Owners of large baths want the tub filled quickly by a broad, quiet band of water, from a spout that looks like one mirror-bright block. We need a fixed, wall-mounted bath spout for the premium market. A separate mixer in the wall starts and stops the water.

One plumber fits it to a threaded connection already in the tiled wall. It must sit level and touch the tiles, with no fixing in view from above or the sides. The parts at the mouth must come out for descaling while the spout stays on the wall. Old pipes shed grit, which must not reach the mouth. People will lean a hand on the spout, but it is not a grab rail. Everything that touches water must be acceptable for drinking water.

We are a maker of bathroom fittings. Skilled hand polishing is our scarcest labour.

| Item | Target or limit |
|---|---|
| Yearly volume | 20,000 |
| Size: out from wall × width × height | at most 230 × 135 × 70 mm |
| Mouth's centre from wall | 165 to 205 mm |
| Width of the water band at the mouth | at least 40 mm |
| Flow | at least 17 l/min at 3 bar; at most 24 l/min at 3.5 bar |
| Supply | 1 to 3.5 bar, up to 70 °C; tight if the mouth is blocked |
| Grit | no grain above 1.5 mm reaches the mouth |
| Hand on a front corner | 180 N down |
| Pull away from the wall | 250 N |
| Mass | at most 3 kg |
| Wall connection | G 3/4 female, its face 15 to 20 mm behind the tiles |
| Unevenness of the tiles | up to 1 mm |
| Works cost | at most €80 |

# The design

**What a hand and a blocked mouth do to a long slab**

I add margin to the brief's loads: 200 N down, 300 N outward and 4 bar with the mouth blocked. A hand is centred about 10 mm in from the edges. On a spout 209 mm long and 120 mm wide it gives 200 N × 199 mm = 40 Nm at the wall, and 200 N × 50 mm = 10 Nm of twist about the inlet.

**Decisions**

1. **A thin slab with a short leg.** The body is 209 × 120 × 61 mm. It is 19 mm high at the nose, and a leg 8.5 mm thick at its foot runs down the wall. The mouth's centre is 185 mm out. The stream leans 9° outward, so the first 100 mm of fall carries it about 15 mm further from the tub's rim.

2. **A narrow waterway in a dry hollow.** Filling the whole hollow would be simpler, but the 3 mm top would then span 114 mm. At 3.5 bar its bending stress is about 0.35 × 114² / (2 × 3²) = 250 MPa, too much for cast brass. A 16 mm channel brings this to 5 MPa. It flares to 57 × 20 mm round the outlet.

3. **Cast brass, CC754S.** Milling from solid starts with 209 × 120 × 61 mm, or 12.9 kg of brass. At about €7/kg that is €90 of metal against an €80 cost aim. Zinc alloy is a poor choice for hot drinking water. A plated plastic body would creep at 70 °C under the locking screw's 3 kN. A solid brass slab, even at the sides' mean depth of 23 mm, weighs 4.9 kg, so the body is cored to 3 mm walls.

4. **The body slides onto a fixed nipple.** A body screwed onto the pipe must be level and touch the wall at the same moment. One turn of G 3/4 moves it 1.8 mm, so it could stop that far short. Instead, a brass nipple (CW617N) goes into the wall and stands 30 to 34 mm out. Its O-ring seals anywhere along a plain 17 mm bore. The bore ahead of it is 18 mm, so the ring, 17.8 mm across when fitted, passes the locking screw's hole untouched.

5. **One hidden screw holds the body; a bracket stops it turning.** An M6 cone-point screw under the body bears on a 15° cone on the nipple's neck. Friction locks this cone, so the fitter must hold the body to the wall while tightening. At 3.5 Nm the screw presses with about 3 kN and resists 3 kN × (tan 26° + 0.2) = 2.1 kN. The hand load, levering about the foot, asks for 200 × 199 / 26 = 1.5 kN, plus 0.1 kN for the spout's weight. Against twist, friction gives only 3 kN × 0.2 × (7 + 9 mm) = 9.6 Nm, less than 10 Nm. So a stainless bracket, 90 × 27 mm, enters a pocket in the back with 0.3 mm of height play. At the wall the belly hangs 19 mm lower in the middle than at the sides, to hide the screw. With the nipple only 30 mm out, the screw's outer end still lies at least 0.6 mm inside; a 17 mm belly would leave it 0.8 mm out, in view from the side.

6. **Fixed throttles at the inlet.** A pressure regulator would even out the flow, but the brief's limits don't need one and it costs more. A 4.8 mm orifice passes 0.67 × 18.1 mm² × 24.5 m/s = 17.8 l/min at 3 bar. Leakage round its rim should bring this to about 20. Throttling here keeps running pressure out of the body. A second, equal ring lies in the first one's jet and should add no loss; the flow test must show whether it is worth keeping.

7. **A strainer that comes out by hand.** An acetal sleeve snaps into the nipple, holds the rings and carries the strainer under two hooks. Water pushes the first ring's cone into the sleeve's four arms, which then can't bend out of their groove. If the snap fails, a shoulder in the body stops the sleeve before its spigot leaves the nipple.

8. **A removable outlet insert.** A slot cast into the body could not be taken out for descaling. The acetal nozzle has a 47 × 3 mm slot. A cap welded on it admits water through ten openings and straightens the flow. Two M3 screws hold the insert from below, and notches behind its flange take a screwdriver. The screws' heads are 1.65 mm high and would show from the side if they stood on the flange, so they lie in recesses 1.8 mm deep. At 4 bar with the mouth blocked, water pushes on 641 mm² with 256 N, or 128 N a screw. The 1.2 mm of acetal left under each head then bears 128 / (π × 5.7 × 1.2) = 6 MPa in shear. Beside the heads the flange bends at up to 128 × 4 / (16 × 3² / 6) = 21 MPa, so the blocked mouth must be tested at 70 °C, where acetal creeps.

9. **A foam frame against the tiles.** It is 6 mm thick in a 3.7 mm groove, so the wall squeezes it by 2.3 mm, or 38%. A gap at the bottom drains trapped water and shows a leak.

**What each process asks of the shape**

- **Body:** gravity die cast, top down, round a wet and a dry sand core. Two windows in the bracket's pocket carry the dry core. The leg's front leans 1° to leave the die. Top and sides are milled flat, so scarce polishing time isn't spent on levelling. Nickel and chrome follow.
- **Nipple:** turned, with both seats cut in one chucking, then broached for an 8 mm key.
- **Rings, sleeve, strainer, nozzle, cap:** moulded acetal. At 20,000 sets a year this is cheaper than turning.
- **Bracket:** 1.2 mm stainless 304 from a progressive die.
- **Wall seal:** closed-cell EPDM foam, die cut.
- **Outlet seal:** compression-moulded EPDM.
- **Bought:** 13 × 2 EPDM O-ring, M6 × 8 set screw (ISO 4027), two M3 × 6 screws (ISO 7380), two 4.2 × 38 wall screws, two 6 × 30 nylon plugs.

**Order of assembly**

In the factory:
1. Lay the outlet seal on the nozzle and weld on the cap.
2. Push the insert into the body and fit its two screws.
3. Roll the O-ring onto the nipple, leak-test the body and pack the loose parts.

At the bath:
1. Wind sealing cord approved for drinking water on the nipple's thread, then screw the nipple in until it stands 30 to 34 mm out from a straight edge, no longer than the body's 120 mm width, laid on the tiles where the body will sit.
2. Pass the bracket over it, level it and mark the holes. Take it off, drill and plug the wall, then put it back and screw it down level.
3. Insert the first ring, sleeve and second ring; click in the strainer from above.
4. Lay the foam in the body's back, gap down.
5. Hold the body to the wall, tighten the set screw and run water.

**Check against the brief**

| Target | Verdict |
|---|---|
| 20,000 a year | not shown: the processes suit it, but polishing hours per body must be worked out against the polishers available |
| Size | met: 209 × 120 × 61 mm |
| Mouth's centre | met: 185 mm |
| Band | met: 47 mm slot |
| Flow | to be tested: about 20 l/min at 3 bar, 21.5 at 3.5 |
| Quiet band | to be tested: the throttles' jet runs at 24.5 m/s, so noise must be measured with one ring and with two |
| Supply, blocked mouth | to be tested: sized for 4 bar |
| Grit | met: slots at most 1.2 mm wide |
| 180 N down | to be tested: see below |
| 250 N pull | met by the sum: 2.1 kN; friction alone gives 1.2 kN |
| Mass | met: 2.51 kg |
| Wall connection | met: the 64 mm nipple enters the thread by 10 to 19 mm, and the O-ring stays in its bore from 30 to 34 mm |
| Tiles | met: foam still squeezed 22% over a 1 mm hollow |
| Drinking water | to be tested |
| Cost | not costed, which must be done before release; casting, moulded internals and fixed throttles serve it |

**Weak spots I accept**

- The nipple may stand at most 34 mm out. Measured from a 1 mm hump beside the body, that would really be 35 mm, hence the short straight edge. At 35 mm the screw's tip would only just reach the cone. Should it miss, friction's 1.2 kN is less than the 180 × 199 / 26 = 1.4 kN of the brief's hand, plus 0.1 kN of weight. The hand load must be tested at 34 mm.
- The outlet's flange leans with the stream, so its two screw heads can be seen in their recesses from the front, with the eye level with the spout. From above and from the sides they are hidden.
- The bracket's upright slots allow levelling, so only the clamping of its screws resists twist: 10 Nm / 60 mm = 170 N each. At a friction of 0.2 that takes 850 N of clamp in each plug, which isn't shown. The corner load must be tested for slip; if the bracket turns, it needs a third screw in a round hole.
- With no help from the foot, 200 N puts about 140 MPa in the nipple's neck. At 500 N it would yield, so this is no grab rail.
- The inlet lies below the outlet, so about 20 ml stays in the channel, plus what the inlet bore holds.
- The flow follows the supply: about 11.5 l/min at 1 bar.
- The strainer is coarse and passes fine sand.
- The large mirror top shows every casting pore, so sound casting and polishing will dominate the cost.

design.py (build123d, millimetres) builds the pieces and their assembly, and ends with product, the parts list, where each made piece names the folder of its shop programs. Its other words: joins: how the copies of a body hold; order: each copy with the way it comes from, and how far; stands: false if it is held, hung or bolted down; mounted: what a wall, door or bench holds; yearly: how many are made in a year; spec: the ratings, loads, sizes and flows of such a product.

FILE: design.py
"""Wall-mounted bath spout with a flood outlet. The wall is the plane y = 0, and the nose points to -y."""
from math import radians, sin, tan

from build123d import *


# Body
LENGTH, WIDTH, HEIGHT = 209, 120, 61
NOSE_H, SIDE_SLOPE = 19, 2.3
LEG_T, LEG_R = 8.5, 12
LEG_DRAFT = 1  # the leg's front leans, so that it leaves the die
CORNER_R, TOP_R, UNDER_R, FOOT_R = 2.5, 1, 1.5, 1
BELLY_SAG, CHIN_SAG, CHIN_Y = 19, 4.5, -197  # crown of the underside at the wall, where it hides the set screw, and behind the nose

# Inside of the body: a narrow waterway in a dry hollow
WALL, BACK_WALL, CORE_R, CORNER_CORE_R = 3, 10, 2.5, 4
CHANNEL_W, DUCT_WALL, FLOOR_SLOPE = 16, 3.5, 8
DUCT_W = CHANNEL_W + 2 * DUCT_WALL
PLENUM_L, PLENUM_W, FLARE_R = 57, 20, 10  # the water slows down round the outlet's cap
PASSAGE_L, PASSAGE_H = 35, 11.5  # cored out over the inlet boss
WINDOW_X0, WINDOW_X1, WINDOW_TOP, WINDOW_H0, WINDOW_H1 = 14, 45, 11.5, 24.5, 15.5  # they carry the dry core, and drain the hollow

# Back of the body
AXIS_Z = HEIGHT - 27
BORE_D = 17  # reamed for the O-ring 13 x 2
GUIDE_D, GUIDE_DEPTH, LEAD, LEAD_ANGLE = 18, 24, 0.5, 30  # wider, so that the O-ring clears the set screw's hole
LEAD_L = LEAD / tan(radians(LEAD_ANGLE))
MOUTH_LEAD = 1.5  # catches the sleeve as the body is pushed on
BORE_DEPTH, THROAT_D = 45.5, 14.5  # the shoulder between them keeps the sleeve from leaving the nipple
POCKET_L, POCKET_H, POCKET_DEPTH, POCKET_R, POCKET_LEAD = 96, 27.3, 7, 3.5, 0.5
GROOVE_DEPTH, GROOVE_GRIP, DRAIN_W = 3.7, 0.2, 10
SET_D, SET_L, SET_Y, SET_TIP, SET_KEY = 6, 8, -20.5, 1.5, 3  # ISO 4027 M6, cone point

# Outlet, measured from the flange's seat against the stream
REACH, STREAM_ANGLE, SEAT_Z = 185, 9, 39
FLANGE_L, FLANGE_W, FLANGE_T = 72, 16, 3
PRY_D, PRY_DEPTH, PRY_PITCH = 5, 1.8, (64, 15)  # notches for a screwdriver's blade behind the flange
PORT_L, PORT_W, PORT_DEPTH = 56, 12, 5.5
PLAY = 0.2  # of mouldings in their seats, on the diameter
MOUTH_W, MOUTH_DROP, MOUTH_FLARE, SLOT_W, SLOT_LAND, FUNNEL_W = 6, 7, 12, 3, 1.5, 5.8
STEP_H, TONGUE_W, TONGUE_H, SKIRT_H = 1.5, 7.8, 1.5, 2
WELD_MELT, WELD_PILOT = 0.3, 0.5  # below its pilot the tongue is wider than the cap's inside, and melts into it
OPENINGS, OPENING_PITCH, OPENING_L, RIDGE_W = 5, 9, 7.4, 3.4  # in each of two rows; together twice the slot's area
SCREW_D, SCREW_L, SCREW_PITCH, SCREW_CLEAR = 3, 6, 64, 3.4  # ISO 7380 M3
TAP_DEPTH, TAP_DRILL, DRILL_DEPTH = 6, 2.5, 8
BUTTON_D, BUTTON_H, BUTTON_KEY = 5.7, 1.65, 2
SINK_D, SINK_DEPTH = 6, 1.8  # recesses in the flange, which hide the screws' heads from the side
CORD, GLAND_W, GLAND_DEPTH = 2, 2.7, 1.6  # both water seals are squeezed by about 20%
STRAIGHT = PORT_L - PORT_W  # between the centres of the insert's round ends
GLAND_ROOT = PORT_W - 2 * GLAND_DEPTH

# Nipple
THREAD_D, THREAD_PITCH = 26.44, 25.4 / 14  # G 3/4 male, ISO 228-1
THREAD_L, PLAIN_L, NECK_L, HEAD_L = 34, 12, 10.5, 7.5
NIPPLE_L = THREAD_L + PLAIN_L + NECK_L + HEAD_L
PROJECTION = 33  # of the tip from the wall; it may be 30 to 34
PLAIN_D, HEAD_D = GUIDE_D - 0.1, BORE_D - 0.1
NECK_D, NECK_R, CONE_ANGLE = 13.5, 1.5, 15
CONE_L = (HEAD_D - NECK_D) / 2 / tan(radians(CONE_ANGLE))
THREAD_CHAMFER, EDGE, LAND = 1.5, 0.4, 1.8
RING_ROOT = BORE_D - 2 * GLAND_DEPTH
ENTRY_D, ENTRY_DEPTH, WAY_D, WAY_DEPTH, DRILL_POINT = 18, 24, 10, 43, 140
HEX_AF, HEX_PILOT = 8.1, 8.3  # for an 8 mm hexagon key, ISO 2936
SOCKET_D, SOCKET_DEPTH = 10.5, 10.2
CATCH_H, CATCH_DEPTH, CATCH_W, CATCH_RUN = 0.4, 6.5, 1, 0.7  # a groove with sloping sides

# Throttle rings, sleeve and strainer
THROTTLE_D = 4.8  # two sharp orifices, the second in the jet of the first: about 20 l/min at 3 bar
RING_D, RING_T = SOCKET_D - 0.15, 1.5  # close in the nipple, so that little water passes round it
RING_NOSE_D, RING_NOSE, RING_CONE = 9.1, 1.5, 30
BARB, LATCH_PLAY, ARM_W, ARM_ROOT = 0.3, 0.2, 4, 0.5
SLEEVE_T, SLEEVE_BORE, COLLAR_D = 2.7, 8.3, 16.5
HOOK_W, HOOK_T, HOOK_LEAD, CURB_H = 5, 1.6, 1.2, 2
SPIGOT_L = SOCKET_DEPTH - RING_T - LATCH_PLAY
BASE_D, BASE_T = 13.8, 5
HOOK_Z = SLEEVE_T + BASE_T + LATCH_PLAY
THIMBLE_L, THIMBLE_D, THIMBLE_WALL, THIMBLE_TAPER = 22, 10.8, 1.1, 3
SIEVE_SLOTS, SIEVE_W = 8, 1.2

# Wall fixing
STRIP_T, STRIP_R, BRACKET_H, BRACKET_L = 1.2, 1.2, 27, 90
HAT_L, HAT_H, LIP_H, BRACKET_HOLE = 44, 6.5, 5, GUIDE_D + 0.2
FIX_PITCH, FIX_SLOT_W, FIX_SLOT_L = 60, 5, 9  # the slots stand upright, so that it can be levelled by 4 degrees each way
FIX_D, FIX_L, PAN_D, PAN_H = 4.2, 38, 8, 3.5
PLUG_D, PLUG_L, PLUG_BORE = 6, 30, 3.2
SEAL_L, SEAL_H, SEAL_R, SEAL_W, SEAL_T, SEAL_GAP = 116, 57, 9, 7, 6, 24  # drawn free: it stands 2.3 proud, and the wall squeezes it by 38%

BACK = Plane.XZ
INLET = Plane((0, 0, AXIS_Z), x_dir=(1, 0, 0), z_dir=(0, -1, 0))
TIP = INLET.offset(PROJECTION)
OUTLET = Plane(Pos(0, -REACH + MOUTH_DROP * sin(radians(STREAM_ANGLE)), SEAT_Z) * Rot(-STREAM_ANGLE, 0, 0))
PORT_RIM = OUTLET.offset(PORT_DEPTH).origin
ON_BASE = (Align.CENTER, Align.CENTER, Align.MIN)
HANGING = (Align.CENTER, Align.CENTER, Align.MAX)


def side_z(y):
    """Height of the lower edge of the body's side."""
    return HEIGHT - NOSE_H - (y + LENGTH) * tan(radians(SIDE_SLOPE))


def below_belly():
    """The room under the slab. Its roof is crowned across, and straight at the sides and the nose."""
    with BuildPart() as room:
        for x in (-WIDTH * 0.55, 0, WIDTH * 0.55):
            crown = 1 - (2 * x / WIDTH) ** 2
            root, nose = (0, side_z(0) - crown * BELLY_SAG), (-LENGTH, side_z(-LENGTH))
            chin = (CHIN_Y, side_z(CHIN_Y) - crown * CHIN_SAG)
            with BuildSketch(Plane.YZ.offset(x)):
                with BuildLine():
                    Bezier(root, chin, chin, nose)
                    Polyline(nose, (-LENGTH - 10, -10), (0, -10), root)
                make_face()
        loft()
    return room.part


def outer_shape():
    """The solid slab and its leg, with the lower edges rounded."""
    with BuildPart() as room:
        add(below_belly())
        lean = tan(radians(LEG_DRAFT))
        split(bisect_by=Plane((0, -LEG_T, 0), x_dir=(1, 0, 0), z_dir=(0, -1, -lean)))
        fillet(room.faces().sort_by(Axis.Y)[-1].edges().sort_by(Axis.Z)[-1], LEG_R)
    with BuildPart() as slab:
        Box(WIDTH, LENGTH, HEIGHT, align=(Align.CENTER, Align.MAX, Align.MIN))
        add(room.part, mode=Mode.SUBTRACT)
        fillet(slab.faces().sort_by(Axis.Y)[0].edges().filter_by(Axis.Z), CORNER_R)
        fillet(slab.faces().sort_by(Axis.Y)[0].edges().sort_by(Axis.Z)[0], UNDER_R)
        fillet(slab.faces().sort_by(Axis.Z)[0].edges().sort_by(Axis.Y)[0], FOOT_R)
    return slab.part


def duct_plan(start, width, head_l, head_w):
    """A channel from that depth behind the wall face, which flares into an oblong head over the outlet."""
    with BuildSketch() as plan:
        with Locations((0, PORT_RIM.Y)):
            SlotOverall(head_l, head_w)
            Rectangle(width, -PORT_RIM.Y - start, align=(Align.CENTER, Align.MIN))
        fillet([v for v in plan.vertices() if abs(abs(v.X) - width / 2) < 0.01 and v.Y < -LENGTH / 2], FLARE_R)
    return plan.sketch


def floor_and_roof(room):
    return room.faces().filter_by(lambda face: abs(face.normal_at().Z) > 0.5)


def waterway():
    """Its floor rises from the inlet to the port's rim. About 20 ml lie below the cap's openings; the rest runs out."""
    with BuildPart() as way:
        with BuildSketch() as plan:
            add(duct_plan(BORE_DEPTH + DUCT_WALL, CHANNEL_W, PLENUM_L, PLENUM_W))
            fillet(plan.vertices().group_by(Axis.Y)[-1], CORNER_CORE_R)
        extrude(amount=HEIGHT - WALL)
        split(bisect_by=Plane(Pos(PORT_RIM) * Rot(-FLOOR_SLOPE, 0, 0)))
        fillet(floor_and_roof(way).edges(), CORE_R)
    return way.part


def hollow():
    """The dry room round the duct. It is open to the back through two windows in the bracket's pocket."""
    with BuildPart() as room:
        with BuildSketch() as plan:
            with Locations((0, -BACK_WALL)):
                Rectangle(WIDTH - 2 * WALL, LENGTH - BACK_WALL - WALL, align=(Align.CENTER, Align.MAX))
            add(duct_plan(0, DUCT_W, FLANGE_L + 2 * DUCT_WALL, PLENUM_W + 2 * DUCT_WALL), mode=Mode.SUBTRACT)
            rows = plan.vertices().group_by(Axis.Y)
            fillet(rows[0] + rows[-1], CORNER_CORE_R)
        extrude(amount=HEIGHT - WALL)
        add(below_belly().moved(Pos(0, 0, WALL)), mode=Mode.SUBTRACT)
        fillet(floor_and_roof(room).edges(), CORE_R)
        # Passage over the inlet boss
        with BuildSketch(Plane.YZ):
            with Locations((-BORE_DEPTH, AXIS_Z + GUIDE_D / 2 + WALL)):
                RectangleRounded(PASSAGE_L, PASSAGE_H, CORE_R, align=Align.MIN)
        extrude(amount=DUCT_W, both=True)
        with BuildSketch(INLET.offset(POCKET_DEPTH - 2)) as windows:
            Polygon((WINDOW_X0, WINDOW_TOP), (WINDOW_X0, WINDOW_TOP - WINDOW_H0),
                    (WINDOW_X1, WINDOW_TOP - WINDOW_H1), (WINDOW_X1, WINDOW_TOP), align=None)
            fillet(windows.vertices(), CORE_R)
            mirror(about=Plane.YZ)
        extrude(amount=BACK_WALL)
    return room.part


def seal_frame(inset=0):
    with BuildSketch() as frame:
        for step, mode in ((inset, Mode.ADD), (SEAL_W - inset, Mode.SUBTRACT)):
            RectangleRounded(SEAL_L - 2 * step, SEAL_H - 2 * step, SEAL_R - step, mode=mode)
    return frame.sketch


def make_body():
    with BuildPart() as body:
        add(outer_shape())
        fillet(body.faces().sort_by(Axis.Z)[-1].edges().sort_by(Axis.Y)[0], TOP_R)
        add(waterway(), mode=Mode.SUBTRACT)
        add(hollow(), mode=Mode.SUBTRACT)
        # Groove for the wall seal, and the drain through its gap
        with BuildSketch(BACK):
            with Locations((0, HEIGHT / 2)):
                add(seal_frame(GROOVE_GRIP))
            Rectangle(DRAIN_W, AXIS_Z, align=(Align.CENTER, Align.MIN))
        extrude(amount=GROOVE_DEPTH, mode=Mode.SUBTRACT)
        # Pocket that keys the body on the bracket
        with BuildSketch(INLET):
            RectangleRounded(POCKET_L, POCKET_H, POCKET_R)
        extrude(amount=POCKET_DEPTH, mode=Mode.SUBTRACT)
        with BuildSketch(INLET):
            RectangleRounded(POCKET_L + 2 * POCKET_LEAD, POCKET_H + 2 * POCKET_LEAD, POCKET_R + POCKET_LEAD)
        extrude(amount=POCKET_LEAD, taper=45, mode=Mode.SUBTRACT)
        # Stepped inlet bore with its lead-ins, and the set screw's thread
        with Locations(INLET):
            for d, depth in ((THROAT_D, BORE_DEPTH + 2 * DUCT_WALL), (BORE_D, BORE_DEPTH), (GUIDE_D, GUIDE_DEPTH)):
                Cylinder(d / 2, depth, align=ON_BASE, mode=Mode.SUBTRACT)
        with Locations(INLET.offset(POCKET_DEPTH)):
            Cone(GUIDE_D / 2 + MOUTH_LEAD, GUIDE_D / 2, MOUTH_LEAD, align=ON_BASE, mode=Mode.SUBTRACT)
        with Locations(INLET.offset(GUIDE_DEPTH)):
            Cone(BORE_D / 2 + LEAD, BORE_D / 2, LEAD_L, align=ON_BASE, mode=Mode.SUBTRACT)
        with Locations((0, SET_Y, 0)):
            Cylinder(SET_D / 2, AXIS_Z, align=ON_BASE, mode=Mode.SUBTRACT)
        # Recess for the outlet's flange, and the port with its lead-in
        with BuildSketch(OUTLET):
            SlotOverall(FLANGE_L + 2 * PLAY, FLANGE_W + 2 * PLAY)
        extrude(amount=-MOUTH_DROP, mode=Mode.SUBTRACT)
        with BuildSketch(OUTLET):
            SlotCenterToCenter(STRAIGHT, PORT_W)
        extrude(amount=PORT_DEPTH + CORE_R, mode=Mode.SUBTRACT)
        with BuildSketch(OUTLET):
            SlotCenterToCenter(STRAIGHT, PORT_W + 2 * LEAD)
        extrude(amount=LEAD_L, taper=LEAD_ANGLE, mode=Mode.SUBTRACT)
        # Blind threads for the outlet screws
        with Locations(OUTLET), GridLocations(SCREW_PITCH, 0, 2, 1):
            Cylinder(SCREW_D / 2, TAP_DEPTH, align=ON_BASE, mode=Mode.SUBTRACT)
            Cylinder(TAP_DRILL / 2, DRILL_DEPTH, align=ON_BASE, mode=Mode.SUBTRACT)
    return body.part


def make_nipple():
    """The tip is at z = 0, and the thread points to -z."""
    plain, thread = -HEAD_L - NECK_L, THREAD_L - NIPPLE_L
    r, neck, head, big = PLAIN_D / 2, NECK_D / 2, HEAD_D / 2, THREAD_D / 2
    root = (neck, plain + r - neck)
    with BuildPart() as nipple:
        with BuildSketch(Plane.XZ) as profile:
            Polygon((0, 0), (0, -NIPPLE_L), (big - THREAD_CHAMFER, -NIPPLE_L), (big, THREAD_CHAMFER - NIPPLE_L),
                    (big, thread - THREAD_CHAMFER), (big - THREAD_CHAMFER, thread), (r, thread), (r, plain),
                    root, (neck, -HEAD_L - CONE_L), (head, -HEAD_L),
                    (head, -LAND - GLAND_W), (RING_ROOT / 2, -LAND - GLAND_W), (RING_ROOT / 2, -LAND), (head, -LAND),
                    (head, -EDGE), (head - EDGE, 0), align=None)
            fillet(profile.vertices().sort_by_distance((*root, 0))[0], NECK_R)
            # Waterway: drilled from the wall end, with the sleeve's socket and its catch at the tip
            entry, way, cone = ENTRY_DEPTH - NIPPLE_L, WAY_DEPTH - NIPPLE_L, tan(radians(90 - DRILL_POINT / 2))
            socket, catch = SOCKET_D / 2, -CATCH_DEPTH - CATCH_H
            Polygon((0, 0), (0, -NIPPLE_L), (ENTRY_D / 2, -NIPPLE_L), (ENTRY_D / 2, entry),
                    (WAY_D / 2, entry + (ENTRY_D - WAY_D) / 2 * cone), (WAY_D / 2, way),
                    (HEX_PILOT / 2, way + (WAY_D - HEX_PILOT) / 2 * cone), (HEX_PILOT / 2, -SOCKET_DEPTH),
                    (socket, -SOCKET_DEPTH), (socket, catch - CATCH_W - CATCH_RUN),
                    (socket + CATCH_H, catch - CATCH_W), (socket + CATCH_H, catch), (socket, -CATCH_DEPTH),
                    (socket, -EDGE), (socket + EDGE, 0), align=None, mode=Mode.SUBTRACT)
        revolve(axis=Axis.Z)
        with BuildSketch():
            RegularPolygon(HEX_AF / 2, 6, major_radius=False)
        extrude(amount=-NIPPLE_L, mode=Mode.SUBTRACT)
    return nipple.part


def make_throttle_ring():
    """Its flat face is at z = 0. The cone points into the sleeve."""
    with BuildPart() as ring:
        Cylinder(RING_D / 2, RING_T, align=HANGING)
        chamfer(ring.edges().sort_by(Axis.Z)[0], 0.25)
        with BuildSketch(Plane.XY.offset(-RING_T)):
            Circle(RING_NOSE_D / 2)
        extrude(amount=-RING_NOSE, taper=RING_CONE)
        Hole(THROTTLE_D / 2)
    return ring.part


def make_sleeve():
    """Four arms snap into the nipple, and pull out by hand over the barbs' 45 degree backs. 
     The strainer clicks in from +y, under two hooks and against a curb."""
    spigot, barb, crest = (SOCKET_D - PLAY) / 2, SOCKET_D / 2 + BARB, -CATCH_DEPTH - LATCH_PLAY - BARB
    bore, mouth, floor = SLEEVE_BORE / 2, RING_NOSE_D / 2 + 0.05, SLEEVE_T - RING_T - LATCH_PLAY
    sink = (mouth - bore) / tan(radians(RING_CONE))
    seat, lip, rim, top = (BASE_D + PLAY) / 2, (THIMBLE_D + PLAY) / 2, COLLAR_D / 2, HOOK_Z + HOOK_T
    with BuildPart() as sleeve:
        with BuildSketch(Plane.XZ):
            Polygon((bore, sink - SPIGOT_L), (mouth, -SPIGOT_L), (spigot, -SPIGOT_L), (barb, crest - 0.2), (barb, crest),
                    (spigot, crest + barb - spigot), (spigot, 0), (rim, 0), (rim, top - HOOK_LEAD), (rim - HOOK_LEAD, top),
                    (lip, top), (lip, SLEEVE_T), (SOCKET_D / 2, SLEEVE_T), (SOCKET_D / 2, floor), (mouth, floor),
                    (bore, floor - sink), align=None)
        revolve(axis=Axis.Z)
        # Slits between the arms
        with BuildSketch(Plane.XY.offset(-ARM_ROOT)):
            with GridLocations(COLLAR_D + ARM_W, COLLAR_D + ARM_W, 2, 2):
                Rectangle(COLLAR_D, COLLAR_D)
        extrude(amount=-SPIGOT_L, taper=-1, mode=Mode.SUBTRACT)
        # The two hooks, the room under them and the narrower way between their lips
        with BuildSketch(Plane.XY.offset(SLEEVE_T)):
            with GridLocations(0, COLLAR_D + HOOK_W, 1, 2):
                Rectangle(COLLAR_D, COLLAR_D)
        extrude(amount=top, taper=-1, mode=Mode.SUBTRACT)
        with Locations((0, 0, SLEEVE_T)):
            Box(2 * seat, COLLAR_D, HOOK_Z - SLEEVE_T, align=ON_BASE, mode=Mode.SUBTRACT)
            Box(THIMBLE_D - 2 * BARB, COLLAR_D, top, align=ON_BASE, mode=Mode.SUBTRACT)
        with BuildSketch(Plane.XY.offset(SLEEVE_T)):
            Circle(rim)
            Circle(seat, mode=Mode.SUBTRACT)
            Rectangle(HOOK_W, COLLAR_D, align=(Align.CENTER, Align.MAX), mode=Mode.INTERSECT)
        extrude(amount=CURB_H)
    return sleeve.part


def thimble():
    """The strainer's outside."""
    with BuildPart() as outside:
        with BuildSketch():
            Circle(BASE_D / 2)
        extrude(amount=BASE_T, taper=0.5)
        with BuildSketch(Plane.XY.offset(BASE_T)):
            Circle(THIMBLE_D / 2)
        extrude(amount=THIMBLE_L - BASE_T, taper=THIMBLE_TAPER)
        fillet(outside.edges().sort_by(Axis.Z)[-1], 1)
    return outside.part


def make_strainer():
    with BuildPart() as strainer:
        add(thimble())
        with BuildSketch():
            Circle(THIMBLE_D / 2 - THIMBLE_WALL + BASE_T * tan(radians(THIMBLE_TAPER)))
        extrude(amount=THIMBLE_L - THIMBLE_WALL, taper=THIMBLE_TAPER, mode=Mode.SUBTRACT)
        with BuildSketch():
            Rectangle(THIMBLE_D, SIEVE_W)
        slot = extrude(amount=THIMBLE_L - 2 * THIMBLE_WALL, taper=0.5, mode=Mode.PRIVATE)
        with PolarLocations(0, SIEVE_SLOTS // 2, angular_range=180):
            add(slot, mode=Mode.SUBTRACT)
    return strainer.part


def funnel():
    """The nozzle's waterway, which narrows to the slot."""
    with BuildPart() as way:
        for z, width in ((-MOUTH_DROP, SLOT_W), (SLOT_LAND - MOUTH_DROP, SLOT_W + 0.1),
                         (-FLANGE_T, FUNNEL_W - 0.2), (STEP_H + GLAND_W + TONGUE_H, FUNNEL_W)):
            with BuildSketch(Plane.XY.offset(z)):
                SlotCenterToCenter(STRAIGHT, width)
        loft(ruled=True)
    return way.part


def pry_notches():
    with BuildPart() as notches:
        with GridLocations(*PRY_PITCH, 2, 2):
            Cylinder(PRY_D / 2, PRY_DEPTH, align=HANGING)
    return notches.part


def make_outlet_nozzle():
    with BuildPart() as nozzle:
        with BuildSketch():
            SlotOverall(FLANGE_L, FLANGE_W)
            with GridLocations(SCREW_PITCH, 0, 2, 1):
                Circle(SCREW_CLEAR / 2, mode=Mode.SUBTRACT)
        extrude(amount=-FLANGE_T)
        add(pry_notches(), mode=Mode.SUBTRACT)
        with BuildSketch(Plane.XY.offset(-MOUTH_DROP)):
            SlotCenterToCenter(STRAIGHT, MOUTH_W)
        extrude(amount=MOUTH_DROP - FLANGE_T, taper=-MOUTH_FLARE)
        fillet(nozzle.edges(Select.LAST).group_by(Axis.Z)[-1], 0.6)
        # Pilot in the port, seat of the seal, and tongue for the cap's weld
        top = STEP_H + GLAND_W + TONGUE_H
        for width, height in ((PORT_W - PLAY, STEP_H), (GLAND_ROOT, STEP_H + GLAND_W),
                              (TONGUE_W + WELD_MELT, top - WELD_PILOT), (TONGUE_W - 0.1, top)):
            with BuildSketch():
                SlotCenterToCenter(STRAIGHT, width)
            extrude(amount=height)
        add(funnel(), mode=Mode.SUBTRACT)
        # Recesses for the screws' heads
        with Locations((0, 0, -FLANGE_T)), GridLocations(SCREW_PITCH, 0, 2, 1):
            Cylinder(SINK_D / 2, SINK_DEPTH, align=ON_BASE, mode=Mode.SUBTRACT)
    return nozzle.part

def barrel(width):
    """A skirt with a half-round roof and domed ends."""
    with BuildPart() as shape:
        with BuildSketch(Plane.XY.offset(SKIRT_H)) as plan:
            SlotCenterToCenter(STRAIGHT, width)
        extrude(amount=-SKIRT_H)
        with BuildSketch(Plane.XY.offset(SKIRT_H)):
            add(plan.sketch_local)
            split(bisect_by=Plane.ZX)
        revolve(axis=Axis((0, 0, SKIRT_H), (1, 0, 0)), revolution_arc=180)
    return shape.part


def make_outlet_cap():
    """Water enters from both sides, under a ridge that covers the slot, and the ribs straighten it. The openings reach
    down to the skirt, so that the waterway drains. The rim closes the seal's groove."""
    with BuildPart() as cap:
        add(barrel(PORT_W - 2 * PLAY))
        add(barrel(TONGUE_W), mode=Mode.SUBTRACT)
        with BuildSketch(Plane.XY.offset(SKIRT_H)):
            with GridLocations(OPENING_PITCH, RIDGE_W + PORT_W / 2, OPENINGS, 2):
                RectangleRounded(OPENING_L, PORT_W / 2, 0.8)
        extrude(amount=PORT_W, taper=-1, mode=Mode.SUBTRACT)
    return cap.part


def make_outlet_seal():
    with BuildSketch() as path:
        SlotCenterToCenter(STRAIGHT, PORT_W - GLAND_DEPTH)
    with BuildPart() as seal:
        with BuildSketch(Plane.YZ):
            with Locations(((PORT_W - GLAND_DEPTH) / 2, 0)):
                Circle(CORD / 2)
        sweep(path=path.wire())
    return seal.part

def make_wall_seal():
    with BuildPart() as seal:
        with BuildSketch():
            add(seal_frame())
            Rectangle(SEAL_GAP, SEAL_H, align=(Align.CENTER, Align.MAX), mode=Mode.SUBTRACT)
        extrude(amount=SEAL_T)
    return seal.part


def make_bracket():
    """A hat section with turned-up lips. Its feet lie on z = 0."""
    mid = STRIP_T / 2
    half = [(HAT_L / 2, HAT_H - mid), (HAT_L / 2, mid), (BRACKET_L / 2 - mid, mid), (BRACKET_L / 2 - mid, LIP_H)]
    with BuildPart() as bracket:
        with BuildSketch(Plane.XZ):
            with BuildLine() as line:
                FilletPolyline(*[(-x, z) for x, z in half[::-1]], *half, radius=STRIP_R + mid)
            trace(line.wire(), line_width=STRIP_T)
        extrude(amount=BRACKET_H / 2, both=True)
        with BuildSketch():
            Circle(BRACKET_HOLE / 2)
            with GridLocations(FIX_PITCH, 0, 2, 1):
                SlotOverall(FIX_SLOT_L, FIX_SLOT_W, rotation=90)
        extrude(amount=HAT_H, mode=Mode.SUBTRACT)
    return bracket.part


def make_o_ring():
    with BuildPart() as ring:
        Torus((BORE_D - CORD) / 2, CORD / 2)
    return ring.part


def make_set_screw():
    with BuildPart() as screw:
        Cylinder(SET_D / 2, SET_L, align=HANGING)
        chamfer(screw.edges().sort_by(Axis.Z)[0], (SET_D - SET_TIP) / 2)
        with BuildSketch():
            RegularPolygon(SET_KEY / 2, 6, major_radius=False)
        extrude(amount=-SET_KEY, mode=Mode.SUBTRACT)
    return screw.part


def make_outlet_screw():
    with BuildPart() as screw:
        Cylinder(BUTTON_D / 2, BUTTON_H, align=ON_BASE)
        fillet(screw.edges().sort_by(Axis.Z)[-1], 1.4)
        Cylinder(SCREW_D / 2, SCREW_L, align=HANGING)
        with BuildSketch(Plane.XY.offset(BUTTON_H)):
            RegularPolygon(BUTTON_KEY / 2, 6, major_radius=False)
        extrude(amount=-1.1, mode=Mode.SUBTRACT)
    return screw.part


def make_wall_screw():
    with BuildPart() as screw:
        with BuildSketch(Plane.XZ):
            Polygon((0, -FIX_L), (0.4, -FIX_L), (FIX_D / 2, 3.4 - FIX_L), (FIX_D / 2, 0),
                    (PAN_D / 2, 0), (PAN_D / 2, PAN_H), (0, PAN_H), align=None)
        revolve(axis=Axis.Z)
        fillet(screw.edges().sort_by(Axis.Z)[-1], 2)
        with Locations((0, 0, PAN_H)), PolarLocations(0, 2, angular_range=180):
            Box(4.4, 1, 2, align=HANGING, mode=Mode.SUBTRACT)
    return screw.part


def make_wall_plug():
    with BuildPart() as plug:
        Cylinder(PLUG_D / 2, PLUG_L, align=HANGING)
        chamfer(plug.edges().sort_by(Axis.Z)[0], 0.6)
        Hole(PLUG_BORE / 2)
        with Locations((0, 0, -0.6 * PLUG_L)):
            Box(0.8, PLUG_D, 0.6 * PLUG_L, mode=Mode.SUBTRACT)
    return plug.part


cone_run = PROJECTION - HEAD_L + SET_Y - SET_TIP / 2
SET_Z = AXIS_Z - HEAD_D / 2 + cone_run * tan(radians(CONE_ANGLE)) - SET_L

if __name__ == "__main__":
    inlet, tip, outlet = INLET.location, TIP.location, OUTLET.location
    ring, plug, wall_screw, outlet_screw = make_throttle_ring(), make_wall_plug(), make_wall_screw(), make_outlet_screw()
    assembly = Compound(children=[
        Location() * make_body(),  # Body-1
        tip * make_nipple(),  # Nipple-1
        tip * Pos(0, 0, -LAND - GLAND_W / 2) * make_o_ring(),  # O-ring-1
        tip * Pos(0, 0, -SOCKET_DEPTH) * Rot(180, 0, 0) * ring,  # Throttle ring-1
        tip * Pos(0, 0, SLEEVE_T - LATCH_PLAY) * ring,  # Throttle ring-2
        tip * make_sleeve(),  # Sleeve-1
        tip * Pos(0, 0, SLEEVE_T) * make_strainer(),  # Strainer-1
        inlet * make_bracket(),  # Bracket-1
        *[inlet * Pos(side * FIX_PITCH / 2, 0, 0) * plug for side in (-1, 1)],  # Wall plug
        *[inlet * Pos(side * FIX_PITCH / 2, 0, STRIP_T) * wall_screw for side in (-1, 1)],  # Wall screw
        BACK.location * Pos(0, HEIGHT / 2, GROOVE_DEPTH - SEAL_T) * make_wall_seal(),  # Wall seal-1
        Pos(0, SET_Y, SET_Z) * Rot(180, 0, 0) * make_set_screw(),  # Set screw-1
        outlet * make_outlet_nozzle(),  # Outlet nozzle-1
        outlet * Pos(0, 0, STEP_H + GLAND_W / 2) * make_outlet_seal(),  # Outlet seal-1
        outlet * Pos(0, 0, STEP_H + GLAND_W) * make_outlet_cap(),  # Outlet cap-1
        *[outlet * Pos(side * SCREW_PITCH / 2, 0, SINK_DEPTH - FLANGE_T) * Rot(180, 0, 0) * outlet_screw for side in (-1, 1)],  # Outlet screw
    ])

ROOM, UP, DOWN = [0, -1, 0], list(OUTLET.z_dir), list(-OUTLET.z_dir)
STAINLESS = {"material": "stainless steel 304", "finish": "stainless steel"}
product = {
    "name": "Wall-mounted bath spout",
    "yearly": 20000,
    "pieces": {
        "Body": {"folder": "body", "material": "brass CC754S", "finish": "chrome"},
        "Nipple": {"folder": "nipple", "material": "brass CW617N", "finish": "brass"},
        "Throttle ring": {"folder": "throttle_ring", "material": "acetal (POM)", "finish": "white plastic"},
        "Sleeve": {"folder": "sleeve", "material": "acetal (POM)", "finish": "white plastic"},
        "Strainer": {"folder": "strainer", "material": "acetal (POM)", "finish": "white plastic"},
        "Bracket": {"folder": "bracket", **STAINLESS},
        "Wall seal": {"folder": "wall_seal", "material": "foam", "finish": "black foam"},  # closed-cell EPDM foam
        "Outlet nozzle": {"folder": "outlet_nozzle", "material": "acetal (POM)", "finish": "grey plastic"},
        "Outlet cap": {"folder": "outlet_cap", "material": "acetal (POM)", "finish": "grey plastic"},
        "Outlet seal": {"folder": "outlet_seal", "material": "rubber EPDM", "finish": "black rubber"},
        "O-ring": {"bought": "ORING 13x2", "material": "rubber EPDM"},
        "Set screw": {"bought": f"cone point set screw ISO 4027 M{SET_D} x {SET_L}", **STAINLESS,
                      "threads": [{"male": True, "d": SET_D, "pitch": 1, "from": [0, 0, 0], "to": [0, 0, (SET_D - SET_TIP) / 2 - SET_L]}]},
        "Outlet screw": {"bought": f"ISO7380 M{SCREW_D}x{SCREW_L}", **STAINLESS},
        "Wall screw": {"bought": f"TAPPING {FIX_D}x{FIX_L}", **STAINLESS},
        "Wall plug": {"bought": f"nylon wall plug {PLUG_D} x {PLUG_L}", "material": "PA6", "finish": "grey plastic", "grams": 0.7},
    },
    "joins": [
        ["Outlet cap-1", "Outlet nozzle-1", "weld"],
        ["Sleeve-1", "Nipple-1", "snap"],
        ["Strainer-1", "Sleeve-1", "snap"],
        ["Wall seal-1", "Body-1", "press"],
    ],
    "order": [
        {"put": ["Nipple-1"]},
        {"put": ["O-ring-1"], "from": ROOM, "travel": 10},
        {"put": ["Wall plug-1", "Wall plug-2"], "from": ROOM, "travel": 40},
        {"put": ["Bracket-1"], "from": ROOM, "travel": 40},
        {"put": ["Wall screw-1", "Wall screw-2"], "from": ROOM, "travel": 45},
        {"put": ["Throttle ring-1"], "from": ROOM, "travel": 15},
        {"put": ["Sleeve-1"], "from": ROOM, "travel": 15},
        {"put": ["Throttle ring-2"], "from": ROOM, "travel": 15},
        {"put": ["Strainer-1"], "from": [0, 0, 1], "travel": 20},
        {"group": "spout", "steps": [
            {"put": ["Body-1"]},
            {"group": "insert", "steps": [
                {"put": ["Outlet nozzle-1"]},
                {"put": ["Outlet seal-1"], "from": UP, "travel": 10},
                {"put": ["Outlet cap-1"], "from": UP, "travel": 10},
            ]},
            {"put": ["@insert"], "from": DOWN, "travel": 25},
            {"put": ["Outlet screw-1", "Outlet screw-2"], "from": DOWN, "travel": 15},
            {"put": ["Wall seal-1"], "from": [0, 1, 0], "travel": 10},
        ]},
        {"put": ["@spout"], "from": ROOM, "travel": 70},
        {"put": ["Set screw-1"], "from": [0, 0, -1], "travel": 30},
    ],
    "stands": False,
    "mounted": ["Nipple-1", "Wall plug-1", "Wall plug-2"],
    "spec": {
        "size": [WIDTH, None, HEIGHT],
        "grams": 2510,
        "mates": [["Nipple-1", "G3/4"]],
        # The strainer's slots and the mouth are narrower than a throttle, but each has over five times its area.
        "flows": [{"of": "water", "bar": 5, "bore": THROTTLE_D,
                   "in": list(TIP.from_local_coords((0, 0, 2 - NIPPLE_L))),
                   "out": list(OUTLET.from_local_coords((0, 0, 1 - MOUTH_DROP)))}],
        "loads": [
            {"in": "Body-1", "bar": 4},
            {"on": "Body-1", "newtons": 300, "way": ROOM, "at": [0, -LENGTH, HEIGHT - NOSE_H / 2]},
            {"on": "Body-1", "newtons": 200, "way": [0, 0, -1], "at": [WIDTH / 2 - 10, 10 - LENGTH, HEIGHT]},
        ],
    },
}
